**Hand-over after the customer visit: foldable caged camera quadcopter**

The customer sells gadgets to first-time pilots, teenagers and adults. They want a mini quadcopter with guarded propellers. It is flown in the living room, sends a live picture to a phone, and then folds into a coat pocket. It is a cheap product, 200,000 a year.

What they need:

- Ready to fly, at most 200 x 160 x 30 mm. Folded, at most 50 x 160 x 115 mm. It folds by hand, without tools or loose parts, and stays put both open and shut.
- Take-off mass 80 g and 16 minutes in the air on one 3.7 V lithium cell, drawing no more than 21 W in the hover.
- The battery changes without tools. It is charged outside the aircraft from a USB lead.
- It must pair with their 2.4 GHz handset, with 100 m of range, and with phones over WiFi.
- With the sticks released it holds its place over the floor.
- The camera looks straight ahead and can be set by hand to at least 50 degrees down.
- It will hit walls and ceilings. A fingertip pressing on the guard above a propeller with 5 N must not bring it to the blades.
- A control on the aircraft itself must stop all propellers, even if the software hangs.
- Dry rooms and still air outdoors, 0 to 40 °C.

Handset and charging lead are separate jobs.

Our side is the usual toy maker's set-up: assembly lines, a tool room, moulding in all common plastics and in rubber, and pad printing. Regular suppliers do die casting, turned and headed parts, stampings, springs, wire forms, sintered parts, extrusions, circuit boards, foam and film cutting, motors, cells and packaging.

## Design

## 80 grams and 16 minutes pull against each other

I start with an estimated mass: two wings at 25 g, body mouldings, springs and screws 20 g, boards and cameras 4 g, battery 21 g. That is 95 g, or 24 g of lift per rotor.

A 60 mm propeller sweeps 28 cm². Lifting 0.233 N through it takes at least 0.233 N x 5.9 m/s = 1.4 W. A small moulded propeller in a cage needs nearly twice that, so I plan on 2.67 W at the shaft and about 5.5 A from the cell. A 750 mAh cell then lasts 0.75 / 5.5 h = 8.2 minutes.

A second cell adds 16.6 g. The rotor torque rises from 1.47 to 1.72 mN m, above the 1.59 mN m that the drive below can give for good. Current grows with mass to the power 1.5, so even 1,500 mAh lasts only about 13 minutes. I keep one cell and report both shortfalls. Even at 80 g it would last only about 10.5 minutes, so I ask the customer: will about 95 g and six usable minutes do, with a spare battery in the box?

## Four caged rotors in a 50 mm pocket

| Choice | Sized at the limits | Result |
|---|---|---|
| Four caged arms that swing flat, two over the body and two under | 23.5 + 25 + 23.5 = 72 mm thick | over 50 |
| Two cages of two rotors each, folding down like book covers | 47.6 x 142.4 x 100.4 mm | chosen |
| Motors standing under the propellers | floor 1.1, can 20, hub 4.8, gap 0.8, bars 2.3: 29 mm a cage, 58 folded | over 50 |
| Motors lying along the arms, with right-angle gears | 23.5 mm a cage | chosen |

The body is the spine, 27.8 mm wide. The fold axes lie 8.3 mm from its middle and 8 mm above the cages' undersides, so the folded cages stand 0.6 mm apart.

## Lying motors and the gears they need

Hovering at 17,400 rpm takes 2.67 W / 1,820 rad/s = 1.47 mN m at the rotor. A 7 x 20 mm brushed coreless motor gives 0.97 mN m continuously, so direct drive fails on torque as well as height. A nine-tooth pinion on a seventeen-tooth crown wheel, passing 87%, gives 0.97 x 17/9 x 0.87 = 1.59 mN m.

The motor then turns at 32,900 rpm. At 17,000 rpm/V and 0.45 ohm that needs 1.9 + 0.8 = 2.7 V at 1.7 A, which one cell can supply.

| Axis | Needs | Has |
|---|---|---|
| Rotor | 1.47 mN m hovering | 1.59 continuous, 3.1 at the current limit |
| Fold | 11 mN m (25 g at 45 mm) | about 40 (two springs x 10 N x 2 mm), some 55 with friction |
| Camera tilt | under 0.1 mN m | about 25, O-ring friction, to be tested |

The 1.5 mm rotor shaft runs in two flanged bronze bushes, at π x 1.5 mm x 290/s = 1.4 m/s. Ball bearings would add cost. Lift presses the wheel's back on the upper flange. The rotor floats 0.12 mm down and 0.10 mm up, which leaves room for the nylon wheel to swell.

## A fold that wires can cross

Each wing has two lugs with moulded 3.0 mm stubs. They drop into 3.2 mm slots, open at the top, and tongues on the lid and end caps shut the slots. Steel pins would have to be threaded in from the ends after the wings are in place.

In the hover, net lift of 22 g at 45 mm holds a wing against its open stop, the rim of lid and caps. A U-shaped leaf spring at each end presses on two flats of the knuckles, so the wings click both open and shut.

Four wires per corner pass 0.5 to 1.5 mm below the fold axis, so folding takes up at most 2.4 mm of them. A silicone sleeve, squeezed in the lug, takes their pull.

## Guard stiffness against grams

The top bars are 0.9 mm wide and 2.3 mm deep. Set on edge they are 6.5 times as stiff as the same bar laid flat. The slots between them are 8.5 mm wide. Over each hub a pip hangs 0.8 mm clear, so that a pressed lattice lands on the hub there and not on the blades, which are 4.5 mm away. Elsewhere about 3 N would bring bars 1.8 mm deep and 2.5 mm away to the blades. These take 3 N x (2.3/1.8)³ x 4.5/2.5 = 11 N, or about 7 N at 40 °C, where polypropylene is a third softer; to be tested warm. The height costs 5 mm of folded thickness.

The lower lattice has slots of the same width. A more open one would pass the downwash better, but its 18 mm slots would let a finger in to the blades. So would bare side windows, up to 34 mm wide. Upright round bars, about 1.6 mm thick, divide them into slots of at most 8.1 mm. They hang from the upper rim, and their feet stand in holes in the lower one. A fingertip at mid-height bends a bar by 5 N x (19.5 mm)³ / (48 x 1,300 MPa x 0.31 mm⁴) = 1.9 mm, or 2.9 mm at 40 °C; the blades are 3.4 mm away. That sum takes the bar as elastic and free to turn at both ends, and such a bar would begin to yield at 33 MPa x 0.39 mm³ x 4 / 19.5 mm = 2.6 N. Its top is built into the rim, which helps, but not surely enough. By the same sum 5 N asks for 0.74 mm³, a bar about 2.0 mm thick, and more when warm, so the bars must grow before they are tested.

Polypropylene bends and recovers in a crash. ABS would be stiffer, but on the cage halves it would add 27 g x (1.05/0.905 - 1) = 4.3 g.

## Battery, eyes and the stop button

The battery is a closed box whose bayonet lugs slide 2.3 mm onto ledges in the belly. Its connector has three blades per pole at 7 A, so 21 A against 14.5 A with every motor at its limit.

A flow camera looks down through the gap ahead of the battery door. With the inertial sensor and barometer it gives position hold. The nose camera turns on trunnions, and 1.0 mm O-rings squeezed into 0.8 mm gaps hold its angle.

The lid's button pulls the controller's reset pin. Pull-downs on the motor switches then turn all four motors off, whatever the software does. The wire aerials lie inside the plastic shell and are about a quarter wave long, 31 mm.

## What each piece is made of

At 200,000 a year moulds pay for themselves, so every plastic piece is moulded, with about 0.6° of draft on most upright faces.

| Pieces | Material | Process and what it asks |
|---|---|---|
| Tray, lid, end caps, battery door and case, button, camera housing and back | ABS | moulded, walls 1.0 to 1.1 mm; two slides in the tray for the bayonet slots; ABS glues and welds |
| Cage halves, arm covers, propellers | PP | moulded; lattice windows open along the pull |
| Pinion / crown wheel | acetal / PA6 | moulded, fed evenly so that they stay round |
| Rotor shaft | stainless 420 | headed, knurled, hardened, journals ground |
| Detent springs | stainless 301 | stamped and bent from 0.6 mm strip |
| Two circuit boards | FR4 | etched and reflowed |
| Tapes and pads | foam, NBR | die cut |
| Motors, bushes, cell, connector, cameras, lamps, switch, O-rings, sleeves, 44 screws of 1.4 mm | – | bought |

## Wings first, then the body from the tray up

1. Press bushes and lamps into the arms. Lay in the motors with their wires, then the rotor shafts, and screw the covers down. Press the propellers on and close the cages, with the upright bars' feet in the lower rims.
2. Fit flow camera, battery plug and flight board in the tray. Lower the wings into their slots and solder the leads of wings, flow camera and plug from above.
3. Tape the camera board on, solder its four wires, and lay in the camera head. Add springs, end caps and lid, and drive eight screws from below.
4. Weld the battery box shut and slide it in.

To reach a propeller, take nine screws out of one open cage, fold it, and draw its upper half off sideways; the lid's rim blocks it while the wing is open.

## Check against the brief

| Target | Verdict |
|---|---|
| Open 200 x 160 x 30 | met: 181.4 x 142.4 x 26 |
| Folded 50 x 160 x 115 | met: 47.6 x 142.4 x 100.4 |
| Folds by hand, stays put | no tools or loose parts; click force to be tested |
| 80 g | missed: about 95 g |
| 16 minutes | missed: about eight to empty, about six usable |
| 21 W in the hover | 5.5 A x 3.7 V = 20.4 W, an estimate to be tested; the lower lattice's drag may take it past 21 W, and then mass must come off or the lattice's bars be rounded |
| Battery without tools, charged outside | met: it slides 2.3 mm and drops out; the charging lead plugs into its socket |
| Handset at 100 m, phone picture | to be tested |
| Holds its place | to be tested |
| Camera 50° down | met: 60° |
| 5 N fingertip above a propeller | 11 N at the softest place by the sum above, about 7 N at 40 °C, for stiffness alone; the bars' stress at 5 N has to be worked out; to be tested warm |
| Hits on walls and ceilings | not shown: the wings must first be strengthened, as said below; then to be tested |
| Stop without software | to be tested; the button acts whatever the software does |
| 0 to 40 °C | to be tested; the camera board may run 45 K above still air, so at 85 °C on the hottest day; check the WiFi chip's limit, and add copper to the board if it is passed |
| Cheap | not costed; pieces, moulds and assembly have to be priced |

The guards that keep fingers out leave little room in the hover. The close lower lattice may cost 95 g x ((21/20.4)^(2/3) - 1) = 1.9 g of lift before the hover passes 21 W. It may well take more; that has to be measured.

Weak spots that stay open:

- A wing forced past its open stop begins to yield at about 3.5 N on its rim, though the lugs bear more. That is under four times the aircraft's weight, so the section that yields first must be found and thickened.
- Full throttle lifts about 123 g at 3.7 V, only 1.3 times the weight, before the close lower lattice takes its share. More reserve needs less mass or a stronger drive.
- The motors hover at 92% of their continuous torque, so brush life needs testing; too short a life would call for a larger motor.

## What release waits for

Release waits for the customer's answer on mass and minutes, for thicker upright bars and stronger wings, for the other open points in the table, and for two tests of the guards: the power in the hover, and a fingertip's press at 40 °C, on the top lattice and on the upright bars.

design.py (build123d, millimetres) builds the pieces and their assembly, and ends with product, the parts list, where each made piece names the folder of its shop programs. Its other words: bodies: what moves as one, the first standing still; joins: how the copies of a body hold; joints: a tree, each at 0 in the pose drawn; holds_by: the pair that keeps a setting, or hand, or load; lifted: off the floor for this move; flexible: thin and springy; stops: copies that meet at the end of a range; couples: gears, screws, belts and cables; followers: pushed along until they touch; cables: drawn only; order: each copy with the way it comes from, and how far; show: about six seconds of the product at work; bends: pressed aside as the other moves; limbs: a latch, tab or flap that bends as part of its piece; yearly: how many are made in a year; spec: the ratings, loads, sizes and flows of such a product; drives: what moves each axis; balances: it walks, flies, swims or balances. Part 1 of 2:

FILE: design.py
"""Foldable caged camera quadcopter. The nose points to -y; the aircraft's left is +x."""
import math
from functools import cache

from build123d import *


# Moulding and screws
DRAFT = 0.6
WALL = 1.1
THIN = 1.0
SCREW_D, SCREW_LONG, SCREW_SHORT = 1.4, 5, 4
PILOT_D, CLEAR_D, HEAD_BORE = 1.12, 1.6, 2.9
HEAD_SEAT = 1.2  # plastic under a screw's head
PILOT_DEEP = 4.5
BOSS_D, SEAT_D = 3.0, 4.1
LEAD_IN = 0.5

# Cage: x runs outboard from its middle, y along it
CAGE_X, CAGE_R, CAGE_END, CAGE_H = 53.5, 37.2, 34, 23.5
CAGE_LEAN, CAGE_ROUND = 1.5, 2.2
RIM_R, RIM_H, RIB_W = 34.3, 1.5, 3.2
CAGE_SEAM, WINDOW_TOP = 3, 21
POST_W, POST_BLEND = 6.5, 1.5
POST_ANGLES = (-42, 0, 42, 80)  # from the tip, outboard
SCREWED_POSTS, PEGGED_POSTS = (0, 80), (-42, 42)
DOWEL_R, DOWEL_SEAM, DOWEL_POST_D, DOWEL_RIB_D = 35, 10, 2.1, 2.8
DOWEL_D, DOWEL_L = 1, 1.5
INNER_POST_Y = 27.3
CAGE_SCREW_R = 35.1
GUSSETS = ((3.2, 9), (5, 5))  # reach and height, beside the middle pillar
HUB_Y = 35.6
BAR_W, BAR_H, TOP_BAR_H, BAR_PITCH = 0.9, 1.1, 2.3, 13.25
PIP_D, PIP_GAP = 2, 0.8  # over each propeller's hub, clear of its gate mark when the rotor lifts
TOP_BARS = BOTTOM_BARS = range(-4, 4)  # in pitches from the hub
PALE_R, PALE_D, PALE_FOOT_D, PALE_FOOT, PALE_HOLE = 35.6, 1.8, 1.3, 0.3, 1.5  # upright bars that keep fingers out of the side windows
PALE_ANGLES = (-69, -57.5, -26.5, -15.5, 15.5, 26.5, 61)  # from the tip, outboard
PALE_SIDES = ((1, 11.4), (1, 20.2), (1, 29), (-1, 10), (-1, 17.3))  # side and y, along the straights
CROSS_BARS = (0, HUB_Y, 2 * HUB_Y)
STAY_H = 2.4

# Arm: x from the rotor's axis
ARM_W, ARM_H, CUP_D = 9.8, 8, 12.2
ARM_ROOM, CUP_ROOM = ARM_W - 2 * THIN - 0.1, CUP_D - 2 * THIN + 0.2
VENTS = ((-27.2, 2.8, 6.0), (-21.4, 3.4, 7.2), (-15.6, 3.4, 7.2), (-9.8, 3.4, 7.2))  # x, width, length
SADDLES, SADDLE_W, SADDLE_H = (VENTS[1][0], VENTS[3][0]), 1.8, 3.6
NOTCHES = ((SADDLES[0], 3.2, 2.6), (VENTS[2][0], 5.4, 2.0), (SADDLES[1], 3.2, 2.6))  # x, width, floor
CUP_VENT_R, CUP_VENT_D = 4.1, 1.5
EARS = ((7.5, 0), (-5.3, 5.5), (-5.3, -5.5))
LAMP_X, LAMP_D, LAMP_SEAT, LAMP_FLANGE = -31.7, 3, 4.6, 1
COVER_TOP, CAP_TOP, EAR_TOP, EAR_D = 9.4, 10, 9.6, 3.7
COVER_WINDOWS, TAB_W, TAB_END = (-25.6, -17.6, -13.2), 2, 4.9
TAIL_SCREW = (-33.9, 3)  # ties the cover to the arm's root, so that it is the arm's top chord
PANEL_BLEND = 3
REBATE_D, REBATE_H = 11.2, 0.7  # centres the cover's bush on the cup's

# Drive
MOTOR_D, MOTOR_L, MOTOR_X, MOTOR_Z = 7, 20, -8.3, 4.7
MOTOR_SHAFT_D, MOTOR_SHAFT_L, MOTOR_PLAY = 1, 5, 0.15
GRIP_PAD_L, GRIP_PAD_W, GRIP_PAD_T, GRIP_PAD_Z = 3, 4.8, 1, MOTOR_Z + MOTOR_D / 2 - 0.2
PRESS, KNURL_PRESS, HAND_PRESS = 0.04, 0.01, 0.015
MODULE, PINION_TEETH, CROWN_TEETH, PRESSURE_ANGLE = 0.5, 9, 17, 20
PINION_TIP_R, PINION_ROOT_R, PINION_TOOTH, PINION_L, PINION_X = 2.8, 1.7, 0.82, 4, -7
CROWN_ROOT_Z, CROWN_TOOTH_H, CROWN_WEB = MOTOR_Z + 3, 0.95, 0.8
CROWN_FLANKS = ((4.15, 0.84, 0.34), (4.85, 1.44, 0.28))  # radius, width at the root, width at the tip
CROWN_HUB_D, THRUST_D, THRUST_H = 3.4, 2.3, 0.15
SINK, RISE = 0.12, 0.1  # end float, with room for the nylon to swell; on its lower bush the wheel keeps 0.08 of backlash and of root clearance
SHAFT_D, SHAFT_L, SHAFT_Z, SHAFT_TIP_D, SHAFT_TIP_L = 1.5, 15.5, 0.4, 1.4, 4.5
SHAFT_SEAT_D, SHAFT_SEAT = 1.6, (3, 7.7)  # under the crown wheel, from the shaft's foot
BUSH_D, BUSH_L, BUSH_BORE, FLANGE_D, FLANGE_H = 3, 2, 1.55, 3.8, 0.4
BUSH_BOSS_D, LOWER_BUSH_Z = 4.8, 2.3
CROWN_FOOT, UPPER_BUSH_Z = LOWER_BUSH_Z + FLANGE_H + SINK, CROWN_ROOT_Z + CROWN_WEB + THRUST_H + RISE + FLANGE_H
RATIO = CROWN_TEETH / PINION_TEETH

# Propeller
PROP_Z, PROP_ANGLE = 14.5, 45
PROP_HUB_D, PROP_HUB_LOW, PROP_HUB_HIGH = 4.4, -2.4, 2.4
BLADE = ((1.2, 3.0, 24), (5.3, 5.8, 25), (9.4, 9.0, 23), (13.5, 10.6, 20), (17.6, 10.8, 18), (21.7, 10.0, 16),
         (25.8, 8.2, 14), (29.8, 3.4, 13))  # radius, width, twist
BLADE_EDGE, BLADE_T, CAMBER = 0.6, 1, 0.055

# Fold
FOLD_X, FOLD_Z, FOLD_ANGLE = 8.3, ARM_H, 90
KNUCKLE, CAM_ROUND = 3, 1  # from the axis to each flat
RAMP_Z, RAMP_RUN = 7.6, 2.4  # leads the detent spring's tip in
STUB_D, STUB_L, SLOT_W, PLAY = 3, 1.2, 3.2, 0.2
LUG_SCREW_X, LUG_SCREW_Y, LUG_SEAT = 13.4, 38, 1.1
CORING_X, CORING_Y, CORING_L, CORING_W = 9.3, 37.9, 2, 2.2
DUCT_Y, DUCT_W, DUCT_FLOOR = 33.7, 3.4, 6
LID_STEP_X, LID_STEP = 14.9, 0.15
SLEEVE_X, SLEEVE_L, SLEEVE_D, SLEEVE_BORE, WIRE_Z = 14.2, 4, 2.5, 1.5, (DUCT_FLOOR + FOLD_Z) / 2
LEAF_T, LEAF_W, LEAF_BEND, LEAF_TOP, LEAF_TIP, LEAF_Y, LEAF_PRELOAD = 0.6, 5, 3.6, 23.65, 4.5, 37.7, 6
LEAF_ROOM, LEAF_REST_X = LEAF_W + 0.3, 3.2  # the seat of each tip: its width and its inner end

# Body
BODY_W, BODY_L, BELLY, SEAM, TOP = 27.8, 106, 1, 11.3, 26
BODY_ROUND, BODY_CHAMFER, SEAM_GAP = 4.5, 2.4, 0.1
NOTCH_X, NOTCH_H, NOTCH_ROUND = FOLD_X - KNUCKLE, 5.3, 1.2
NOTCH_IN, NOTCH_OUT = HUB_Y - ARM_W / 2 - PLAY, HUB_Y + ARM_W / 2 + PLAY
BAY_W, BAY_FRONT, BAY_REAR, BAY_TOP = 22.7, -28.3, NOTCH_IN - WALL, 14
DECK = BAY_TOP + WALL
END_SCREW, SHELL_SCREW, TRAY_BOSS_D, SPIGOT = (10.8, 47.9), (10, 26.7), 5.3, 1
SHELL_SEAT = DECK + 1.35  # the top shell's posts stand here, with the screws' heads sunk in the deck
AIR_X, AIR_Y, RELIEF_W, RELIEF_Y = (4.7, 7.2), (-28, -21), 14, (-18, -3)
BUTTON_D, BUTTON_SLIT, BUTTON_NECK = 9.2, 0.45, 4
BUTTON_ROOT, BUTTON_PEGS, PEG_D, BUTTON_TRAVEL = -13, (-15, -18.5), 1.5, 1
SWITCH_W, SWITCH_H, PLUNGER_D, PLUNGER_H = 6.2, 2.9, 3, 4.3

# Battery
DOOR_W, DOOR_FRONT, DOOR_REAR, DOOR_TOP, DOOR_SLIDE = BAY_W - 2 * PLAY, -25.6, BAY_REAR - 0.1, BELLY + THIN, 2.3
BAYONETS, LEDGE, BAYONET_TOP = (-7.6, 7.6), 2.3, 3.7
RAIL_Y, RAIL_TOP = (-10, 12), BAYONET_TOP - 0.15
HEEL_W, HEEL_Y, HEEL_END, HEEL_TOP = 5, 30.6, 32.2, 4.5
GRIP_Y, GRIP_L, GRIP_W, GRIP_DEEP = 23.3, 7, 9, 0.5
CASE_FRONT, CASE_TOP, CASE_DRAFT = -20.2, BAY_TOP - 0.1, 0.5
LATCH_W, LATCH_Y, LATCH_Z, LATCH_BARB, LATCH_LAND, LATCH_LEAD = 10, 11.6, BAY_TOP + 0.6, 0.65, 0.15, 30
CELL_W, CELL_L, CELL_T, CELL_Y = 20, 42, 10, 2
GUARD_W, GUARD_L, GUARD_T, GUARD_Z = 12, 4, 2.5, 1  # the cell's protection board
PAD_W, PAD_L, PAD_T, PAD_Y = 14, 30, 0.5, 0
CELL_Z, CELL_REAR = DOOR_TOP + PAD_T, CELL_Y + CELL_L / 2
SOCKET_W, SOCKET_L, SOCKET_H, SOCKET_EAR, SOCKET_Y = 13, 4.2, 5, 1.5, 26
SOCKET_Z = CASE_TOP - SOCKET_H
KNIVES, KNIFE_PITCH, KNIFE_T, KNIFE_L, KNIFE_H, PLUG_EAR, PLUG_Z = 6, 2, 0.5, 3.5, 4.1, 0.8, BAY_TOP + 0.1

# Cameras
TILT_Y, TILT_ANGLE = -47, 60
HEAD_W, HEAD_Z, HEAD_FRONT, HEAD_BACK, HEAD_WALL = 9.8, 10.1, -52.9, -45.5, 1
LENS_D, CHIN_Y = 7.4, -49.3
TRUNNION_D, TRUNNION_X, CHEEK_X, CORD = 2.5, 7, 5.7, 1
FLOW_Y, FLOW_W, FLOW_H, FLOW_Z, FLOW_LENS = -26.9, 6, 4.5, 3.3, 3

# Boards
BOARD_T = 0.8
BOARD_W, BOARD_L, BOARD_Z, BOARD_FIX = 23, 48, 17.2, (9, 20)
BOARD_TOP = BOARD_Z + BOARD_T
EDGE_PAD_X, EDGE_PAD_Y = 10.2, (15.5, 13.3, 11.1, 8.9)  # motor +, motor -, lamp +, lamp -
POWER_PAD_X, POWER_PAD_Y = 2.2, 18.3
LINK_PAD_Y = (-6.6, -5, -3.4, -1.8)  # left edge: camera board
FRONT_PAD_Y, FLOW_PAD_X, AERIAL_PAD_X = -22.8, (-5.6, -7.1, -8.6, -10.1), 9.8
TAPE_W, TAPE_L, TAPE_T, TAPE_Y = 3, 9, 2, (-22.4, -5.2)
WIFI_W, WIFI_L, WIFI_Y, WIFI_Z = 18, 21.6, -14.2, BOARD_TOP + TAPE_T
WIFI_TOP = WIFI_Z + BOARD_T
WIFI_PAD_X, WIFI_PAD_Y, WIFI_AERIAL_PAD = 7.8, (4.6, 6.2, 7.8, 9.4), (-7.8, 3.85)
RIBBON_W, RIBBON_SOCKET_Y = 4.5, -24

CUT, COMMON = Mode.SUBTRACT, Mode.INTERSECT
SIDES = (1, -1)


def level(z):
    return Plane.XY.offset(z)


def corners(x, y):
    return [(i * x, j * y) for j in SIDES for i in SIDES]


def boss(places, d, z0, z1, draft=0.0, mode=Mode.ADD):
    """Round bosses or holes along z, d across at z0 and narrowing toward z1."""
    high = abs(z1 - z0)
    tip = d - 2 * high * math.tan(math.radians(draft))
    with Locations([Plane((x, y, z0), x_dir=(1, 0, 0), z_dir=(0, 0, z1 - z0)) for x, y in places]):
        standing = (Align.CENTER, Align.CENTER, Align.MIN)
        Cone(d / 2, tip / 2, high, align=standing, mode=mode) if draft else Cylinder(d / 2, high, align=standing, mode=mode)


def block(xs, ys, z0, z1, draft=0.0, mode=Mode.ADD, corner=0.0):
    """A rib, pad or pocket between two x and two y at z0, narrowing toward z1."""
    with BuildSketch(Plane((sum(xs) / 2, sum(ys) / 2, z0), x_dir=(1, 0, 0), z_dir=(0, 0, z1 - z0))) as plan:
        size = abs(xs[1] - xs[0]), abs(ys[1] - ys[0])
        RectangleRounded(*size, corner) if corner else Rectangle(*size)
    extrude(plan.sketch, amount=abs(z1 - z0), taper=draft, mode=mode)


def about(middle, width):
    return middle - width / 2, middle + width / 2


def mirrored(plane):
    """Keeps what lies on the plus side of the plane, and repeats it on the other."""
    split(bisect_by=plane, keep=Keep.TOP)
    mirror(about=plane)


ACROSS, ALONG = Plane.ZX, Plane.YZ  # their plus sides are +y and +x


def u_slot(plane, x, width, floor, top, length, round_=None, lead=0.0):
    """Cuts a drafted slot with a round floor, open at the top, to both sides of an upright plane."""
    half = width / 2 + (top - floor) * math.tan(math.radians(DRAFT))
    with BuildSketch(plane) as slot:
        Polygon((x - width / 2, floor), (x + width / 2, floor), (x + half, top), (x - half, top), align=None)
        fillet(slot.vertices().group_by(Axis.Y)[0], round_ or width / 2 - 0.05)
        if lead:
            Polygon((x, top - half - lead), (x + half + lead, top), (x - half - lead, top), align=None)
    extrude(slot.sketch, amount=length / 2, both=True, mode=CUT)


def section(y):
    """An upright sketch plane at y, with x to the right and z up."""
    return Plane.XZ.offset(-y)


# ---------------------------------------------------------------- cages

def on_rim(angle, r):
    return r * math.sin(math.radians(angle)), CAGE_END + r * math.cos(math.radians(angle))


PILLARS = [on_rim(a, CAGE_SCREW_R) for a in SCREWED_POSTS] + [(s * CAGE_SCREW_R, 0) for s in (*SIDES, 0)]
DOWELS = [on_rim(a, DOWEL_R) for a in PEGGED_POSTS]
PALES = [on_rim(a, PALE_R) for a in PALE_ANGLES] + [(s * PALE_R, y) for s, y in PALE_SIDES]
POSTS = [(on_rim(a, RIM_R - 1), a) for a in POST_ANGLES] + [((RIM_R - 1, 0), 90), ((1 - RIM_R, 0), -90), ((1 - RIM_R, INNER_POST_Y), -90)]
HINGE_X = FOLD_X - CAGE_X
ARM_SIDES = about(HUB_Y, ARM_W)


def oval(r, mode=Mode.ADD):
    SlotCenterToCenter(2 * CAGE_END, 2 * r, rotation=90, mode=mode)


def post_plane(place, angle):
    out = Vector(math.sin(math.radians(angle)), math.cos(math.radians(angle)), 0)
    return Plane((*place, 0), x_dir=Vector(0, 0, 1).cross(out), z_dir=out)


def lattice(bars, arm):
    """The rear half of a lattice with its rim and cross rib; windows too small to mould are closed."""
    with BuildSketch() as net:
        with Locations([(0, HUB_Y + k * BAR_PITCH) for k in bars]):
            Rectangle(4 * CAGE_R, BAR_W, rotation=45)
        with Locations([(0, y) for y in CROSS_BARS]):
            Rectangle(4 * CAGE_R, BAR_W, rotation=-45)
        oval(RIM_R + 0.5, COMMON)
        with BuildSketch():
            oval(RIM_R + 1)
            oval(RIM_R, CUT)
        Rectangle(2 * RIM_R + 1, RIB_W)
        if arm:
            with Locations((0, HUB_Y)):
                Circle(CUP_D / 2)
                Rectangle(RIM_R, ARM_W, align=(Align.MAX, Align.CENTER))
                Rectangle(RIM_R, THIN, align=(Align.MIN, Align.CENTER))
        Rectangle(4 * CAGE_R, 4 * CAGE_R, align=(Align.CENTER, Align.MIN), mode=COMMON)
        add([window for window in map(Face, net.face().inner_wires()) if window.area < 2.5])
    return net.sketch


@cache
def cage_skin(inset=0.0):
    """The upper cage's outside as a solid, or with an inset the room in it."""
    with BuildPart() as skin:
        with BuildSketch(level(CAGE_SEAM)):
            oval(CAGE_R - inset)
        extrude(amount=CAGE_H - CAGE_SEAM - inset, taper=CAGE_LEAN)
        fillet(skin.edges().group_by(Axis.Z)[-1], CAGE_ROUND - inset)
    return skin.part


@cache
def post_feet():
    """The blended feet on which the upper cage's posts stand."""
    with BuildPart() as feet:
        with BuildSketch(*[post_plane(*post) for post in POSTS]):
            with Locations((0, CAGE_SEAM)):
                Rectangle(POST_W + 2 * POST_BLEND, POST_BLEND, align=(Align.CENTER, Align.MAX))
            with Locations([(s * (POST_W / 2 + POST_BLEND), CAGE_SEAM) for s in SIDES]):
                Circle(POST_BLEND, mode=CUT)
        extrude(amount=5)
        with BuildSketch():
            oval(CAGE_R)
            oval(CAGE_R - WALL, CUT)
        extrude(amount=CAGE_SEAM, mode=COMMON)
    return feet.part


@cache
def arm():
    """A motor trough and gear cup, about the rotor's axis."""
    with BuildPart() as part:
        with BuildSketch():
            Circle(CUP_D / 2)
            Rectangle(CAGE_R, ARM_W, align=(Align.MAX, Align.CENTER))
            Polygon((CUP_D / 3, -CUP_D / 3), (EARS[0][0] + THIN, 0), (CUP_D / 3, CUP_D / 3), align=None)
        extrude(amount=BAR_H)
        block((-CAGE_R, 0), about(0, ARM_W), BAR_H, ARM_H, DRAFT)
        with BuildSketch(section(0)):
            Polygon((-CAGE_R, BAR_H), (0.5 - CAGE_R, BAR_H), (0.5 - CAGE_R, ARM_H), (-CAGE_R - 0.08, ARM_H), align=None)
        extrude(amount=ARM_W / 2 - 0.1, both=True)
        boss([(0, 0)], CUP_D, BAR_H, ARM_H, DRAFT)
        boss(EARS, BOSS_D + 0.2, BAR_H, ARM_H, DRAFT)
        block((WALL - CAGE_R + 0.1, 0), about(0, ARM_ROOM + 0.1), ARM_H, BAR_H, DRAFT, CUT)
        boss([(0, 0)], CUP_ROOM, ARM_H, BAR_H, DRAFT, CUT)
        boss([(0, 0)], REBATE_D, ARM_H, ARM_H - REBATE_H - 0.1, mode=CUT)
        boss(EARS, PILOT_D, ARM_H, ARM_H - PILOT_DEEP, DRAFT, CUT)
        for x, width, floor in NOTCHES:
            u_slot(section(0), x, width, floor, ARM_H, ARM_W + 1, 1.5)
        with BuildSketch():
            for x, width, length in VENTS:
                with Locations((x, 0)):
                    SlotOverall(length, width, rotation=90)
            with PolarLocations(CUP_VENT_R, 6):
                Circle(CUP_VENT_D / 2)
        extrude(amount=BAR_H, mode=CUT)
        # Saddles and end stops for the 7 x 20 motor can
        with BuildSketch(*[ALONG.offset(x) for x in SADDLES]):
            with Locations((0, MOTOR_Z)):
                Circle(MOTOR_D / 2 + 0.9)
            with Locations((0, BAR_H)):
                Rectangle(ARM_W, 2 * ARM_H, align=(Align.CENTER, Align.MIN), mode=CUT)
                Rectangle(ARM_W - THIN, SADDLE_H - BAR_H, align=(Align.CENTER, Align.MIN))
            with Locations((0, MOTOR_Z)):
                Circle(MOTOR_D / 2, mode=CUT)
        extrude(amount=SADDLE_W / 2, both=True)
        block((MOTOR_X + MOTOR_PLAY, MOTOR_X + THIN), about(0, 4), BAR_H, 2.6)
        block((LAMP_X, MOTOR_X - MOTOR_L - MOTOR_PLAY), about(0, 1.6), BAR_H, 4)
        block((0.5 - CAGE_R, TAIL_SCREW[0] + BOSS_D / 2 + 0.1), (TAIL_SCREW[1] - BOSS_D / 2 - 0.05, ARM_W / 2 - 0.2), BAR_H, ARM_H, DRAFT, corner=1.3)
        boss([TAIL_SCREW], PILOT_D, ARM_H, ARM_H - PILOT_DEEP, DRAFT, CUT)
        # Seats for the T-1 lamp and the lower bush
        boss([(LAMP_X, 0)], LAMP_D + 2 * THIN, BAR_H, LAMP_SEAT, DRAFT)
        boss([(LAMP_X, 0)], LAMP_D + 0.3, 0, BAR_H + 1, mode=CUT)
        boss([(LAMP_X, 0)], LAMP_D - PRESS, 0, LAMP_SEAT, mode=CUT)
        boss([(0, 0)], BUSH_BOSS_D, BAR_H, LOWER_BUSH_Z)
        boss([(0, 0)], BUSH_D - PRESS, 0, LOWER_BUSH_Z, mode=CUT)
        boss([(0, 0)], FLANGE_D, 0, LOWER_BUSH_Z - BUSH_L, mode=CUT)
        boss([(0, 0)], BUSH_D + 0.4, LOWER_BUSH_Z, LOWER_BUSH_Z - 0.25, 45, CUT)
    return part.part


@cache
def lug():
    """A hinge lug: a knuckle with two detent flats and its stubs. Three webs of the full depth run past duct and screw; they bear 20 N on the wing's rim."""
    inner, low = HINGE_X - KNUCKLE, FOLD_Z - KNUCKLE
    with BuildPart() as part:
        with BuildSketch(section(HUB_Y)) as cam:
            Polygon((inner, low), (THIN - CAGE_R, low), (THIN - CAGE_R, SEAM), (inner + RAMP_RUN, SEAM), (inner, RAMP_Z), align=None)
            fillet(cam.vertices().group_by(Axis.X)[0], CAM_ROUND)
        extrude(amount=ARM_W, both=True)
        with BuildSketch(ALONG) as end:
            lean = KNUCKLE * math.tan(math.radians(DRAFT))
            side = [(ARM_W / 2 - lean, low), (ARM_W / 2, FOLD_Z), (ARM_W / 2 - lean * 1.1, SEAM)]
            Polygon(*[(HUB_Y + y, z) for y, z in side], *[(HUB_Y - y, z) for y, z in reversed(side)], align=None)
            chamfer(end.vertices().group_by(Axis.Y)[0], NOTCH_ROUND / 2)
        extrude(amount=-2 * CAGE_R, mode=COMMON)
        with BuildSketch(section(HUB_Y)):
            with Locations((HINGE_X, FOLD_Z)):
                Circle(STUB_D / 2)
        extrude(amount=ARM_W / 2 + STUB_L, both=True)
        chamfer(part.edges().group_by(Axis.Y)[0] + part.edges().group_by(Axis.Y)[-1], 0.2)
        block(about(CORING_X - CAGE_X, CORING_L), about(CORING_Y, CORING_W), SEAM, DUCT_FLOOR + 0.5, DRAFT, CUT, 0.5)
        block((HINGE_X + KNUCKLE, 0), about(LUG_SCREW_Y, HEAD_BORE), SEAM, FOLD_Z, DRAFT, CUT)
        screw = [(LUG_SCREW_X - CAGE_X, LUG_SCREW_Y)]
        boss(screw, CLEAR_D, low, FOLD_Z, mode=CUT)
        boss(screw, HEAD_BORE, low, FOLD_Z - LUG_SEAT, mode=CUT)
    return part.part


@cache
def make_lower_cage():
    with BuildPart() as cage:
        extrude(lattice(BOTTOM_BARS, arm=True), amount=BAR_H, dir=(0, 0, 1))
        with BuildSketch():
            oval(CAGE_R)
            oval(RIM_R, CUT)
            Rectangle(2 * RIM_R + 1, RIB_W)
        extrude(amount=RIM_H)
        add(post_feet())
        block((EARS[0][0], RIM_R + 1), about(HUB_Y, THIN), BAR_H, STAY_H, DRAFT)
        # Arm and hinge lug
        block((-CAGE_R + 0.5, 0), about(HUB_Y, ARM_W - THIN), 0, ARM_H, mode=CUT)
        boss([(0, HUB_Y)], CUP_D - THIN, 0, ARM_H, mode=CUT)
        with Locations((0, HUB_Y)):
            add(arm())
        add(lug())
        block((HINGE_X - KNUCKLE - 1, WALL - CAGE_R + 0.3), about(DUCT_Y, DUCT_W), SEAM, DUCT_FLOOR, DRAFT, CUT)
        # Pegs that locate the upper cage
        boss(DOWELS, DOWEL_POST_D, 0, DOWEL_SEAM, DRAFT)
        boss(DOWELS, DOWEL_D, DOWEL_SEAM, DOWEL_SEAM + DOWEL_L, 5)
        # Gussets that guide the middle pillar, and the screws' seats
        for reach, high in GUSSETS:
            block((-reach, reach), about(0, WALL + 0.2), RIM_H, high, DRAFT)
        boss([(0, 0)], BOSS_D + 0.4, GUSSETS[0][1], CAGE_SEAM, DRAFT, CUT)
        boss(PILLARS, SEAT_D, 0, CAGE_SEAM)
        boss(PILLARS, CLEAR_D, 0, CAGE_SEAM, mode=CUT)
        boss(PILLARS, HEAD_BORE, 0, CAGE_SEAM - HEAD_SEAT, mode=CUT)
        boss(PALES, PALE_HOLE, 0, RIM_H, mode=CUT)  # hold the feet of the upper cage's upright bars
        mirrored(ACROSS)
    return cage.part


@cache
def cage_wall():
    """Top rim and posts."""
    flare = POST_W / 2 + (WINDOW_TOP - CAGE_SEAM) * math.tan(math.radians(DRAFT))
    with BuildPart() as wall:
        with BuildSketch(*[post_plane(*post) for post in POSTS]) as post:
            Polygon((-POST_W / 2, CAGE_SEAM), (POST_W / 2, CAGE_SEAM), (flare, WINDOW_TOP), (-flare, WINDOW_TOP), align=None)
            with Locations((0, WINDOW_TOP)):
                Rectangle(2 * POST_W, THIN, align=(Align.CENTER, Align.MIN))
            fillet([v for v in post.vertices() if abs(v.Y - WINDOW_TOP) < 0.01 and abs(v.X) < POST_W - 1], POST_BLEND)
        extrude(amount=5)
        block((-CAGE_R - 1, 1 - RIM_R), (INNER_POST_Y, ARM_SIDES[1] + 0.1), WINDOW_TOP, SEAM, DRAFT)
        with BuildSketch(ALONG.offset(1 - RIM_R)):
            with Locations((ARM_SIDES[1], WINDOW_TOP)):
                Rectangle(PANEL_BLEND, PANEL_BLEND, align=(Align.MIN, Align.MAX))
            with Locations((ARM_SIDES[1] + PANEL_BLEND + 0.1, WINDOW_TOP - PANEL_BLEND)):
                Circle(PANEL_BLEND, mode=CUT)
        extrude(amount=-5)
        block(about(0, 3 * CAGE_R), about(0, 5 * CAGE_R), WINDOW_TOP, CAGE_H + 1)
        add(cage_skin(), mode=COMMON)
        add(cage_skin(THIN), mode=CUT)
        with BuildSketch():
            oval(RIM_R + 0.2)
        extrude(amount=CAGE_H, mode=CUT)
    return wall.part


@cache
def make_upper_cage():
    """A pip lands on each propeller's hub before a pressed lattice can reach the blades."""
    under, roof = CAGE_H - TOP_BAR_H, CAGE_H - THIN + 0.1
    lids = (DUCT_Y, DUCT_W), (LUG_SCREW_Y, HEAD_BORE)
    with BuildPart() as cage:
        extrude(Pos(Z=under) * lattice(TOP_BARS, arm=False), amount=TOP_BAR_H, dir=(0, 0, 1))
        boss([(0, HUB_Y)], PIP_D, roof, PROP_Z + PROP_HUB_HIGH + PIP_GAP, 3)
        boss(PILLARS, BOSS_D + 0.35, roof, CAGE_SEAM, DRAFT)
        boss(DOWELS, DOWEL_RIB_D + 0.2, roof, DOWEL_SEAM, DRAFT)
        boss(PALES, PALE_D, roof, CAGE_SEAM, DRAFT)
        for y, _ in lids:
            block((0.6 - CAGE_R, 2.2 - CAGE_R), about(y, WALL + 0.1), roof, SEAM - 0.3, DRAFT)  # stiffens the panel over the lug
        block((0.6 - CAGE_R, 2.8 - CAGE_R), about(INNER_POST_Y, WALL + 0.35), roof, CAGE_SEAM, DRAFT)
        add(cage_skin(), mode=COMMON)
        add(cage_wall())
        boss(PALES, PALE_FOOT_D, CAGE_SEAM + 0.5, PALE_FOOT, DRAFT)
        block(about(0, 2 * GUSSETS[0][0]), about(0, WALL + 0.1), under, CAGE_H - 5, DRAFT)
        boss(PILLARS, PILOT_D, CAGE_SEAM, CAGE_SEAM + PILOT_DEEP, DRAFT, CUT)
        boss(DOWELS, DOWEL_D + 0.05, DOWEL_SEAM, DOWEL_SEAM + DOWEL_L + 0.3, mode=CUT)
        # Two tongues lie between the lug's webs: one shuts the duct, the other takes the screw. They stay clear of the open stop.
        for y, width in lids:
            block((HINGE_X + KNUCKLE + PLAY, WALL - CAGE_R + 0.1), about(y, width - 0.1), SEAM, FOLD_Z, DRAFT)
        block((HINGE_X, LID_STEP_X - CAGE_X), ARM_SIDES, SEAM - LID_STEP, SEAM, mode=CUT)
        boss([(LUG_SCREW_X - CAGE_X, LUG_SCREW_Y)], PILOT_D, FOLD_Z, SEAM, DRAFT, CUT)
        mirrored(ACROSS)
    return cage.part


@cache
def make_arm_cover():
    tail = WALL - CAGE_R + 0.3
    with BuildPart() as cover:
        block((tail, 0), about(0, ARM_W - 0.1), ARM_H, COVER_TOP)
        boss([(0, 0)], CUP_D - 0.1, ARM_H, CAP_TOP)
        boss([(0, 0)], BUSH_BOSS_D, ARM_H, UPPER_BUSH_Z + BUSH_L)
        boss([(0, 0)], REBATE_D - 0.02, ARM_H, ARM_H - REBATE_H)
        chamfer(cover.edges().group_by(Axis.Z)[0], 0.2)
        block((-CUP_D, 0), about(0, ARM_ROOM + 0.3), ARM_H - REBATE_H, ARM_H, mode=CUT)
        boss(EARS, EAR_D, ARM_H, EAR_TOP)
        boss([(LAMP_X, 0)], 1.4, ARM_H, LAMP_SEAT + LAMP_FLANGE + 0.05, 1)  # keeps the lamp in its seat
        for x in SADDLES:
            for s in SIDES:
                block(about(x, TAB_W), (s * (ARM_W / 2 - 0.05 - THIN), s * (ARM_W / 2 - 0.05)), ARM_H, TAB_END + 0.1)
        # A groove clears the can; the pad in the pocket presses it on its saddle and keys it against turning
        block((SADDLES[1] - GRIP_PAD_L / 2 - PLAY, -CUP_ROOM / 2), about(0, GRIP_PAD_W + 2 * WALL), ARM_H, CAP_TOP)
        with BuildSketch(ALONG.offset(MOTOR_X + PLAY)):
            with Locations((0, MOTOR_Z + 0.1)):
                Circle(MOTOR_D / 2)
        extrude(amount=-MOTOR_L - 2 * PLAY, mode=CUT)
        block((COVER_WINDOWS[2], MOTOR_X + PLAY), about(0, GRIP_PAD_W + PLAY), ARM_H, GRIP_PAD_Z + GRIP_PAD_T, mode=CUT)
        boss([(0, 0)], CUP_ROOM, ARM_H - REBATE_H, UPPER_BUSH_Z, mode=CUT)
        boss([(0, 0)], BUSH_D - PRESS, ARM_H, UPPER_BUSH_Z + BUSH_L, mode=CUT)
        boss([(0, 0)], BUSH_D + 0.4, UPPER_BUSH_Z, UPPER_BUSH_Z + 0.25, 45, CUT)
        boss(EARS, CLEAR_D, ARM_H, EAR_TOP, mode=CUT)
        boss([(TAIL_SCREW[0], s * TAIL_SCREW[1]) for s in SIDES], CLEAR_D, ARM_H, COVER_TOP, mode=CUT)  # one for each hand of arm
        with BuildSketch(level(ARM_H)):
            with Locations([(x, 0) for x in COVER_WINDOWS]):
                RectangleRounded(3.4, 5, 0.5)
            with PolarLocations(CUP_VENT_R - 0.2, 3, start_angle=60):
                Circle(CUP_VENT_D / 2)
        extrude(amount=CAP_TOP - ARM_H, mode=CUT)
    return cover.part


# ---------------------------------------------------------------- drive

@cache
def make_motor():
    with BuildPart() as can:
        boss([(0, 0)], MOTOR_D, -MOTOR_L, 0)
        fillet(can.edges().group_by(Axis.Z)[-1], 0.4)
        boss([(0, 0)], MOTOR_SHAFT_D + 0.06, 2 - MOTOR_L, 0, mode=CUT)
    return can.part


@cache
def make_motor_shaft():
    # The end is knurled to 1.1 for the pinion; drawn plain
    with BuildPart() as shaft:
        boss([(0, 0)], MOTOR_SHAFT_D, 2.05 - MOTOR_L, MOTOR_SHAFT_L)
        chamfer(shaft.edges().group_by(Axis.Z)[-1], 0.15)
    return shaft.part


@cache
def make_motor_pad():
    with BuildPart() as pad:
        block(about(0, GRIP_PAD_L), about(0, GRIP_PAD_W), 0, GRIP_PAD_T, corner=0.5)
    return pad.part


def involute(r):
    """The point at radius r on the pinion's tooth flank."""
    pitch_r, alpha = MODULE * PINION_TEETH / 2, math.radians(PRESSURE_ANGLE)
    at_r = math.acos(min(1, pitch_r * math.cos(alpha) / r))
    angle = PINION_TOOTH / 2 / pitch_r + math.tan(alpha) - alpha - math.tan(at_r) + at_r
    return r * math.cos(angle), r * math.sin(angle)


@cache
def make_pinion():
    base_r = MODULE * PINION_TEETH / 2 * math.cos(math.radians(PRESSURE_ANGLE))
    flank = [involute(r) for r in (PINION_ROOT_R - 0.2, base_r, (base_r + PINION_TIP_R) / 2, PINION_TIP_R)]
    other = [(x, -y) for x, y in flank]
    with BuildSketch() as tooth:
        with BuildLine():
            Polyline(other[1], other[0], flank[0], flank[1])
            ThreePointArc(*flank[1:])
            Line(flank[3], other[3])
            ThreePointArc(*other[1:])
        make_face()
    with BuildPart() as pinion:
        with BuildSketch():
            Circle(PINION_ROOT_R)
            with PolarLocations(0, PINION_TEETH):
                add(tooth.sketch)
        extrude(amount=PINION_L)
        boss([(0, 0)], MOTOR_SHAFT_D - KNURL_PRESS, 0, PINION_L, mode=CUT)
        boss([(0, 0)], MOTOR_SHAFT_D + 0.5, 0, 0.3, 45, CUT)
    return pinion.part


@cache
def make_crown_wheel():
    """z = 0 is the plane of the tooth roots; the teeth point down. Lift and tooth force bear on the small boss on its back."""
    foot, back = CROWN_FOOT - CROWN_ROOT_Z, CROWN_WEB + THRUST_H
    with BuildPart() as tooth:
        for r, root, tip in CROWN_FLANKS:
            with BuildSketch(ALONG.offset(r)):
                Polygon((-tip / 2, -CROWN_TOOTH_H), (tip / 2, -CROWN_TOOTH_H), (root / 2, 0), (-root / 2, 0), align=None)
        loft(ruled=True)
    with BuildPart() as wheel:
        boss([(0, 0)], 2 * CROWN_FLANKS[1][0] + 0.12, 0, CROWN_WEB)
        with PolarLocations(0, CROWN_TEETH, start_angle=180):
            add(tooth.part)
        boss([(0, 0)], CROWN_HUB_D, 0, foot, 2)
        boss([(0, 0)], THRUST_D, CROWN_WEB, back)
        boss([(0, 0)], SHAFT_SEAT_D - PRESS, foot, back, mode=CUT)
        boss([(0, 0)], SHAFT_SEAT_D + 0.4, foot, foot + 0.3, 45, CUT)
    return wheel.part


@cache
def make_rotor_shaft():
    """Hardened, with two ground journals. The propeller's end is thinner, so that its knurl passes through the upper bush."""
    # Knurled under the crown wheel and the propeller; drawn plain
    with BuildPart() as shaft:
        boss([(0, 0)], SHAFT_D, 0, SHAFT_L - SHAFT_TIP_L)
        boss([(0, 0)], SHAFT_SEAT_D, *SHAFT_SEAT)
        boss([(0, 0)], SHAFT_TIP_D, 0, SHAFT_L)
        chamfer(shaft.edges().group_by(Axis.Z)[0] + shaft.edges().group_by(Axis.Z)[-1], 0.2)
    return shaft.part


@cache
def make_bush():
    """z = 0 is the flange's seat."""
    with BuildPart() as bush:
        boss([(0, 0)], BUSH_D, -BUSH_L, 0)
        chamfer(bush.edges().group_by(Axis.Z)[0], 0.15)
        boss([(0, 0)], FLANGE_D, 0, FLANGE_H)
        boss([(0, 0)], BUSH_BORE, -BUSH_L, FLANGE_H, mode=CUT)
    return bush.part


@cache
def make_propeller_ccw():
    """Two thin cambered blades; the leading edge is the higher one. It bottoms on the shaft, and about 25 N pull it off."""
    with BuildPart() as blade:
        for r, width, twist in BLADE:
            rise = width / 2 * math.tan(math.radians(twist))
            low, high = -BLADE_EDGE / 2, BLADE_EDGE / 2
            with BuildSketch(ALONG.offset(r)):
                with BuildLine():
                    lower = ThreePointArc((-width / 2, low - rise), (0, CAMBER * width - BLADE_T / 2), (width / 2, low + rise))
                    upper = ThreePointArc((width / 2, high + rise), (0, CAMBER * width + BLADE_T / 2), (-width / 2, high - rise))
                    Line(lower @ 1, upper @ 0)
                    Line(upper @ 1, lower @ 0)
                make_face()
        loft()
    with BuildPart() as propeller:
        boss([(0, 0)], PROP_HUB_D, 0, PROP_HUB_LOW, 1)
        boss([(0, 0)], PROP_HUB_D, 0, PROP_HUB_HIGH, 1)
        fillet(propeller.edges().group_by(Axis.Z)[-1], 0.6)
        with PolarLocations(0, 2):
            add(blade.part)
        boss([(0, 0)], SHAFT_TIP_D - HAND_PRESS, PROP_HUB_LOW, SHAFT_Z + SHAFT_L - PROP_Z, mode=CUT)
        boss([(0, 0)], SHAFT_TIP_D + 0.5, PROP_HUB_LOW, PROP_HUB_LOW + 0.3, 45, CUT)
    return propeller.part


@cache
def make_propeller_cw():
    with BuildPart() as propeller:
        add(make_propeller_ccw())
        mirror(about=Plane.XZ, mode=Mode.REPLACE)
    return propeller.part


# ---------------------------------------------------------------- body

def flanks(half, inset):
    """A profile that is widest at the seam and leans in toward belly and top."""
    slope = math.tan(math.radians(DRAFT))
    right = [(half - inset - abs(z - SEAM) * slope, z) for z in (BELLY + inset, SEAM, TOP - inset)]
    Polygon(*right, *[(-x, z) for x, z in reversed(right)], align=None)


@cache
def hull(inset=0.0):
    """The body's outside as a solid, or with an inset the room in it."""
    with BuildPart() as body:
        with BuildSketch(ALONG) as side:
            flanks(BODY_L / 2, inset)
            fillet([v for v in side.vertices() if abs(v.Y - SEAM) > 1], BODY_ROUND - inset)
        extrude(amount=BODY_W / 2 - inset + 0.1, both=True)
        chamfer(body.edges().group_by(Axis.X)[0] + body.edges().group_by(Axis.X)[-1], BODY_CHAMFER + 0.1 - 0.6 * inset)
        with BuildSketch(Plane.XZ):
            flanks(BODY_W / 2, inset)
        extrude(amount=BODY_L, both=True, mode=COMMON)
    return body.part


@cache
def hull_part(ys, z0, z1):
    """The stretch of the body between two y at height z0; its ends lean in toward z1."""
    with BuildPart() as stretch:
        add(hull())
        block(about(0, 2 * BODY_W), ys, z0, z1, DRAFT, COMMON)
    return stretch.part


def hull_shell(ys, z0, z1, wall=WALL):
    add(hull_part(ys, z0, z1))
    add(hull(wall), mode=CUT)


SHELL_PART = about(0, 2 * HUB_Y - SEAM_GAP), TOP + 0.1, SEAM
CAP_PART = (HUB_Y - SEAM_GAP, BODY_L), SEAM, TOP + 0.1


@cache
def bay_outside():
    """The waist of the tray, round the battery, with the flange on which the top shell sits."""
    half, lean = BAY_W / 2 + WALL, (SEAM - BELLY) * math.tan(math.radians(DRAFT))
    with BuildPart() as waist:
        with BuildSketch(Plane.XZ) as end:
            Polygon((0, BELLY), (half - 0.5, BELLY), (half, BELLY + 0.5), (half + lean, SEAM - WALL), (BODY_W / 2, SEAM - WALL),
                    (BODY_W / 2, SEAM), (half + lean, SEAM), (half + lean / 2, DECK), (0, DECK), align=None)
            mirror(about=ALONG)
        extrude(amount=NOTCH_IN, both=True)
        block(about(0, 2 * BODY_W), about(0, 2 * NOTCH_IN), BELLY, DECK, DRAFT, COMMON)
    return waist.part


@cache
def bay():
    """The room for the battery, open to the belly."""
    with BuildPart() as room:
        block(about(0, BAY_W), (BAY_FRONT, BAY_REAR), BELLY, BAY_TOP, DRAFT)
        block(about(0, FLOW_W + 2 * WALL + 0.4), (2 * BAY_FRONT, FLOW_Y + FLOW_W / 2 + WALL + 0.2), BAY_TOP, FLOW_Z - WALL, DRAFT, CUT)
    return room.part


@cache
def tray_end():
    """The rear left quarter of the tray beyond the bay: notch, hinge wall and screw boss."""
    with BuildPart() as end:
        block((NOTCH_X - WALL - 0.2, BODY_W), (NOTCH_IN - 0.5, NOTCH_OUT + WALL), BELLY, NOTCH_H, DRAFT)
        # One rib carries the detent spring's tip, and two guide it, while the knuckle's corner bends it inward
        for k in (-1, 0, 1):
            block((LEAF_REST_X, NOTCH_X - WALL), about(LEAF_Y + k * (LEAF_ROOM + THIN) / 2, WALL + 0.1), BELLY, NOTCH_H, DRAFT)
        block((CHEEK_X - PLAY, BODY_W), (NOTCH_OUT - 0.5, NOTCH_OUT + WALL + 0.25), BELLY, SEAM, DRAFT)
        block((END_SCREW[0] - TRAY_BOSS_D / 2, BODY_W), about(END_SCREW[1], TRAY_BOSS_D), BELLY, SEAM, DRAFT, corner=TRAY_BOSS_D / 2 - 0.4)
        add(hull(), mode=COMMON)
        add(tray_end_wall())
        block((BAY_W / 2, BODY_W), (0, HUB_Y), 0, SEAM, mode=CUT)
        block((NOTCH_X, BODY_W), (0, NOTCH_IN - 0.2), 0, SEAM, mode=CUT)
        grown = (SEAM - BELLY) * math.tan(math.radians(DRAFT))
        block((NOTCH_X - 0.05, BODY_W), (NOTCH_IN - grown, NOTCH_OUT + grown), SEAM, NOTCH_H, DRAFT, CUT)
        block((NOTCH_X - 0.05, BODY_W), (NOTCH_IN - 0.045, NOTCH_OUT + 0.045), NOTCH_H, BELLY, DRAFT, CUT, NOTCH_ROUND)
        block((0, NOTCH_X + 0.5), about(LEAF_Y, LEAF_ROOM), NOTCH_H, LEAF_TIP - 0.1, mode=CUT)  # guides the detent spring's tip
        boss([END_SCREW], CLEAR_D, BELLY, SEAM, mode=CUT)
        boss([END_SCREW], HEAD_BORE + 0.1, BELLY, SEAM - SPIGOT - HEAD_SEAT, DRAFT, CUT)
        boss([END_SCREW], BOSS_D + 0.1, SEAM, SEAM - SPIGOT, mode=CUT)
    return end.part


@cache
def tray_end_wall():
    with BuildPart() as wall:
        hull_shell((NOTCH_IN - 0.5, BODY_L), SEAM, 0)
        split(bisect_by=ALONG, keep=Keep.TOP)
    return wall.part


@cache
def cheeks(z):
    """The two walls that carry the camera's trunnions, from the seam to height z."""
    with BuildPart() as walls:
        lean = abs(z - SEAM) * math.tan(math.radians(DRAFT))
        for s in SIDES:
            block((s * (CHEEK_X - lean), s * (CHEEK_X + WALL + 0.1 + lean)), (-BODY_L, -NOTCH_OUT - 0.5), z, SEAM, DRAFT)
        add(hull(WALL / 2), mode=COMMON)
    return walls.part


def trunnion_bore():
    with BuildSketch(ALONG) as bore:
        with Locations((TILT_Y, SEAM)):
            Circle(TRUNNION_D / 2 + PLAY / 2)
    extrude(bore.sketch, amount=TRUNNION_X + 0.3, both=True, mode=CUT)


HEAD_LOW, HEAD_HIGH = about(HEAD_Z, HEAD_W)
WINDOW_W = HEAD_W + 2 * PLAY
BOARD_SCREWS, BOARD_PEGS = corners(*BOARD_FIX)[::3], corners(*BOARD_FIX)[1:3]
ROOF, TONGUE_END = TOP - THIN, FOLD_Z + SLOT_W / 2
LATCH_RAMP = LATCH_BARB / math.tan(math.radians(LATCH_LEAD))
LATCH_WINDOW = about(0, LATCH_W + 2 * THIN), (WALL / 2 + 0.05, LATCH_Y + 3)


def bayonet_slot(y):
    """The stretch of a bayonet slot above its ledge, as y and z; the ledge has a lead-in."""
    return [(y, LEDGE - LEAD_IN), (y + LEAD_IN, LEDGE), (y + DOOR_SLIDE, LEDGE), (y + DOOR_SLIDE, BAYONET_TOP), (y, BAYONET_TOP)]


@cache
def make_tray():
    tilt = math.radians(TILT_ANGLE)
    stop_y = TILT_Y + (SEAM - HEAD_LOW - (SEAM - NOTCH_H) * math.cos(tilt)) / math.sin(tilt)
    with BuildPart() as tray:
        add(tray_end())
        mirror(about=ALONG)
        mirror(about=ACROSS)
        add(bay_outside())
        add(bay(), mode=CUT)
        add(cheeks(BELLY))
        boss(corners(*SHELL_SCREW), HEAD_BORE + 2 * THIN, DECK, SHELL_SEAT)
        # Bearing slots for the wings' stubs
        for y, top, reach in ((-NOTCH_OUT, SEAM, 0.1), (-NOTCH_IN, SHELL_SEAT, 0), (NOTCH_IN, SHELL_SEAT, PLAY), (NOTCH_OUT, SEAM, 0.1)):
            for s in SIDES:
                u_slot(section(y), s * FOLD_X, SLOT_W, FOLD_Z - SLOT_W / 2, top, 2 * (STUB_L + reach), lead=LEAD_IN + max(top - DECK, 0))
        boss(corners(*SHELL_SCREW), CLEAR_D, BELLY, SHELL_SEAT, mode=CUT)
        boss(corners(*SHELL_SCREW), HEAD_BORE + PLAY, BELLY, SHELL_SEAT - HEAD_SEAT, DRAFT, CUT)
        # Nose: the camera's bearings, its slot and its lower stop
        trunnion_bore()
        block(about(0, WINDOW_W + 0.2), (-BODY_L, CHIN_Y), SEAM, BELLY, DRAFT, CUT)
        block(about(0, 4), (stop_y, stop_y + WALL), BELLY + WALL, NOTCH_H)
        # Well for the flow camera, which looks through the gap ahead of the door
        block(about(0, FLOW_W + 2 * WALL + 0.4), (FLOW_Y - FLOW_W / 2 - WALL - 0.3, -BAY_REAR), BELLY + WALL, FLOW_Z + FLOW_H, DRAFT)
        block(about(0, FLOW_W + 0.3), about(FLOW_Y, FLOW_W + 0.3), DECK, FLOW_Z, DRAFT, CUT)
        block(about(0, FLOW_W), (-NOTCH_IN, FLOW_Y), DECK, FLOW_Z + FLOW_H, DRAFT, CUT)
        boss([(0, FLOW_Y)], FLOW_LENS + 0.3, FLOW_Z, BELLY, mode=CUT)
        # Door: bayonet slots, and the notch through which its heel reaches the floor
        for y in BAYONETS:
            block(about(0, BODY_W), (y - DOOR_SLIDE, y), BELLY, BAYONET_TOP, mode=CUT)
            with BuildSketch(ALONG):
                Polygon(*bayonet_slot(y), align=None)
            extrude(amount=BODY_W / 2, both=True, mode=CUT)
        block(about(0, HEEL_W + 0.5), (BAY_REAR - 0.2, HEEL_Y), BELLY, HEEL_TOP, DRAFT, CUT)
        # Deck: the battery plug's window, one that saves mass, and two that let air from the gap ahead of the door rise to the camera board
        block(about(0, RELIEF_W), RELIEF_Y, DECK, BAY_TOP, mode=CUT, corner=2)
        block(about(0, SOCKET_W + 0.1), about(SOCKET_Y, SOCKET_L + 0.1), DECK, BAY_TOP, mode=CUT)
        for s in SIDES:
            block([s * x for x in AIR_X], AIR_Y, DECK, BAY_TOP, mode=CUT, corner=0.8)
        # The rib under the switch carries a spring tongue, whose barb clicks behind the battery's ridge and lets go at about 6 N
        block(*LATCH_WINDOW, DECK, BAY_TOP, mode=CUT)
        block(about(0, 14), about(0, WALL + 0.1), DECK, BOARD_Z, DRAFT)
        with BuildSketch(ALONG):
            tip, barb = LATCH_Y + LATCH_BARB, LATCH_Z - LATCH_BARB
            Polygon((0, LATCH_Z), (LATCH_Y - LATCH_LAND - LATCH_RAMP, LATCH_Z), (LATCH_Y - LATCH_LAND, barb), (LATCH_Y, barb), (tip, LATCH_Z),
                    (tip, LATCH_Z + WALL), (0, LATCH_Z + WALL), align=None)
        extrude(amount=LATCH_W / 2, both=True)
        boss(corners(*BOARD_FIX), BOSS_D + 0.3, DECK, BOARD_Z, DRAFT)
        boss(BOARD_SCREWS, PILOT_D, BOARD_Z, BAY_TOP, DRAFT, CUT)
        boss(BOARD_PEGS, SCREW_D, BOARD_Z, BOARD_TOP + 0.4, 2)
    return tray.part


@cache
def make_top_shell():
    x, y = SHELL_SCREW
    with BuildPart() as posts:
        boss([SHELL_SCREW], BOSS_D + 0.3, TOP, SHELL_SEAT, DRAFT)
        block((SOCKET_W / 2 - 0.3, BODY_W), about(y, WALL + 0.1), TOP, SHELL_SEAT, DRAFT)  # at the tail it holds the battery plug down
        block(about(FOLD_X + 0.8, WALL + 0.1), (y, NOTCH_IN - 0.5), TOP, SHELL_SEAT, DRAFT)
        block(about(FOLD_X, SLOT_W + 0.1), (NOTCH_IN - WALL - 0.25, NOTCH_IN + 0.15), TOP, SHELL_SEAT, DRAFT)
        block(about(FOLD_X, SLOT_W - 0.2), (NOTCH_IN - WALL - 0.07, NOTCH_IN - 0.01), SHELL_SEAT, TONGUE_END, DRAFT)  # shuts the stub's slot
        add(hull(WALL / 2), mode=COMMON)
        boss([SHELL_SCREW], PILOT_D, SHELL_SEAT, SHELL_SEAT + PILOT_DEEP, DRAFT, CUT)
        mirror(about=ALONG)
        mirror(about=ACROSS)
    with BuildPart() as shell:
        hull_shell(*SHELL_PART, THIN)
        add(posts.part)
        boss([(0, 0)], BUTTON_D, ROOF, TOP, mode=CUT)
        boss([(0, y) for y in BUTTON_PEGS], PEG_D, ROOF, ROOF - 1.6)
        chamfer(shell.edges().filter_by(GeomType.CIRCLE).filter_by_position(Axis.Z, ROOF - 1.7, ROOF - 1.5), 0.2)
    return shell.part

@cache
def make_button():
    """A cap on a spring arm, with a power sign on top and a stem down to the switch."""
    arm_top, tail = ROOF - 0.3, BUTTON_PEGS[1] - 2
    with BuildPart() as button:
        with BuildSketch(level(arm_top)):
            Circle(BUTTON_D / 2 - PLAY)
            Rectangle(BUTTON_NECK, BUTTON_D, align=(Align.CENTER, Align.MAX), mode=COMMON)
            Circle(BUTTON_D / 2 - BUTTON_SLIT)
        extrude(amount=TOP - arm_top)
        block(about(0, BUTTON_NECK), (tail, -2), arm_top, arm_top - THIN)
        block(about(0, BUTTON_NECK), (tail, BUTTON_ROOT - 0.2), arm_top, ROOF)
        boss([(0, y) for y in BUTTON_PEGS], PEG_D + 0.1, arm_top - THIN, ROOF, mode=CUT)
        with BuildSketch(level(TOP)):
            Circle(BUTTON_D / 4 + 0.2)
            Circle(BUTTON_D / 4 - 0.3, mode=CUT)
            Rectangle(2.2, BUTTON_D, align=(Align.CENTER, Align.MAX), mode=CUT)
            with Locations((0, -1)):
                Rectangle(0.5, 3)
        extrude(amount=-0.15, mode=CUT)
        boss([(0, 0)], 2, ROOF, BOARD_TOP + PLUNGER_H, 2)
    return button.part


@cache
def make_tail_cap():
    x, y = END_SCREW
    with BuildPart() as posts:
        block((x - BOSS_D / 2 - 0.15, BODY_W), about(y, BOSS_D + 0.3), TOP, SEAM, DRAFT, corner=BOSS_D / 2)
        block((CHEEK_X, BODY_W), (NOTCH_OUT - 0.05, NOTCH_OUT + WALL + 0.35), TOP, SEAM, DRAFT)
        add(hull(WALL / 2), mode=COMMON)
        block(about(FOLD_X, SLOT_W - 0.2), (NOTCH_OUT + 0.15, NOTCH_OUT + WALL + 0.15), SEAM, TONGUE_END)  # shuts the stub's slot
        boss([END_SCREW], BOSS_D - 0.1, SEAM, SEAM - SPIGOT)
        boss([END_SCREW], PILOT_D, SEAM - SPIGOT, SEAM - SPIGOT + PILOT_DEEP, DRAFT, CUT)
        mirror(about=ALONG)
    with BuildPart() as cap:
        hull_shell(*CAP_PART)
        add(posts.part)
        # A pocket shuts the detent spring's back in; its front is a lip under the top shell
        pocket = about(0, 2 * NOTCH_X + 0.4), about(LEAF_Y, LEAF_W + 0.4)
        across, rear = about(0, 2 * (NOTCH_X + WALL + 0.3)), pocket[1][1] + WALL + 0.1
        block(across, (HUB_Y - 2, rear), ROOF - 0.05, LEAF_TOP - LEAF_BEND - 1.2, DRAFT)
        for s in SIDES:
            block((s * 2, s * (NOTCH_X - 1)), (HUB_Y - 3, rear + 1), LEAF_TOP - LEAF_BEND - 1.2, LEAF_TOP + 0.15, DRAFT, CUT)
        block(*pocket, LEAF_TOP - LEAF_BEND - 1.2, LEAF_TOP + 0.15, DRAFT, CUT)
        block(about(0, 2 * NOTCH_X), (HUB_Y + 1.5, pocket[1][1] - 0.1), LEAF_TOP + 0.15, TOP - WALL, mode=CUT)
    return cap.part


@cache
def make_nose_cap():
    with BuildPart() as cap:
        add(make_tail_cap(), rotation=(0, 0, 180))
        add(cheeks(TOP))
        trunnion_bore()
        block(about(0, WINDOW_W + 0.1), (-BODY_L, CHIN_Y), SEAM, HEAD_HIGH + 0.1, DRAFT, CUT)
    return cap.part


def grip_dish(deep, mode):
    """The thumb dish in the door, or with more depth the swelling behind it."""
    more = deep - GRIP_DEEP
    with BuildSketch(level(BELLY)) as rim:
        with Locations((0, GRIP_Y)):
            Ellipse(GRIP_W / 2 + more, GRIP_L / 2 + more)
    with BuildSketch(level(BELLY + deep)) as floor:
        with Locations((0, GRIP_Y)):
            Ellipse(GRIP_W / 2 - 1.6 + more / 2, GRIP_L / 2 - 1.6 + more / 2)
    loft([rim.sketch, floor.sketch], mode=mode)


def door_keys(play=0.0):
    """Two rails and two keys of the door, which stand in notches of the case's walls and locate it; as x and y."""
    rails = [((s * (DOOR_W / 2 - THIN - play), s * (DOOR_W / 2 + play)), (RAIL_Y[0] - play, RAIL_Y[1] + play)) for s in SIDES]
    return rails + [(about(0, HEEL_W + 2 * play), (y0 - play, y1 + play)) for y0, y1 in ((CASE_FRONT, CASE_FRONT + WALL), (DOOR_REAR - WALL, DOOR_REAR))]


@cache
def make_battery_door():
    """The battery's floor. It hangs on four bayonet lugs and a heel, all with a lead-in."""
    with BuildPart() as door:
        block(about(0, DOOR_W), (DOOR_FRONT, DOOR_REAR), BELLY, DOOR_TOP, corner=0.6)
        grip_dish(GRIP_DEEP + THIN, Mode.ADD)
        grip_dish(GRIP_DEEP, CUT)
        block(about(0, GRIP_W), about(GRIP_Y, THIN), BELLY, DOOR_TOP)
        for key in door_keys():
            block(*key, DOOR_TOP, RAIL_TOP)
        for s in SIDES:
            block(about(s * (SOCKET_W + SOCKET_EAR + 0.2) / 2, WALL + 0.2), about(SOCKET_Y + 0.25, SOCKET_L - 0.8), DOOR_TOP, SOCKET_Z, DRAFT)  # under the socket's ear
            with BuildSketch(ALONG.offset(s * (DOOR_W + WALL) / 2)) as lugs:
                with Locations([(y + DOOR_SLIDE - 0.1, RAIL_TOP) for y in BAYONETS]):
                    Rectangle(DOOR_SLIDE - 0.25, RAIL_TOP - LEDGE - 0.05, align=Align.MAX)
                chamfer(lugs.vertices().group_by(Axis.Y)[0].sort_by(Axis.X)[1::2], LEAD_IN)
            extrude(amount=WALL / 2, both=True)
        with BuildSketch(ALONG) as heel:
            with Locations((HEEL_END, RAIL_TOP)):
                Rectangle(HEEL_END - DOOR_REAR, RAIL_TOP - BELLY - WALL - 0.1, align=Align.MAX)
            chamfer(heel.vertices().group_by(Axis.Y)[0].sort_by(Axis.X)[-1], LEAD_IN)
        extrude(amount=HEEL_W / 2, both=True)
    return door.part


@cache
def case_room():
    with BuildPart() as room:
        block(about(0, DOOR_W - 2 * THIN), (CASE_FRONT + THIN, DOOR_REAR - WALL), DOOR_TOP, CASE_TOP - THIN, DRAFT, corner=0.3)
    return room.part


@cache
def make_battery_case():
    """Welded on the door, it shuts the cell in and clamps the socket, so that no force of plugging reaches the cell."""
    # The rim's energy director melts into the seam; drawn as welded
    front = SOCKET_Y - SOCKET_L / 2
    with BuildPart() as case:
        block(about(0, DOOR_W), (CASE_FRONT, DOOR_REAR), DOOR_TOP, CASE_TOP, CASE_DRAFT, corner=0.8)
        chamfer(case.edges().group_by(Axis.Z)[-1], 0.3)
        add(case_room(), mode=CUT)
        for s in SIDES:
            block((s * (SOCKET_W / 2 + 0.1), s * (DOOR_W - THIN) / 2), about(front - 0.15, WALL + 0.1), CASE_TOP - THIN, RAIL_TOP, DRAFT)  # between cell and ear
        block(about(0, SOCKET_W + 0.15), (front - 0.1, 2 * DOOR_REAR), CASE_TOP, PLUG_Z - KNIFE_H - 0.4, DRAFT, CUT)
        for key in door_keys(0.05):
            block(*key, DOOR_TOP, RAIL_TOP, mode=CUT)
        with BuildSketch(ALONG):
            foot, crest = LATCH_Y - 0.03, CASE_TOP + LATCH_BARB
            Polygon((foot, CASE_TOP), (foot + LATCH_BARB + LATCH_LAND + LATCH_RAMP, CASE_TOP), (foot + LATCH_BARB + LATCH_LAND, crest),
                    (foot + LATCH_BARB, crest), align=None)
        extrude(amount=LATCH_W / 2 - THIN, both=True)
    return case.part
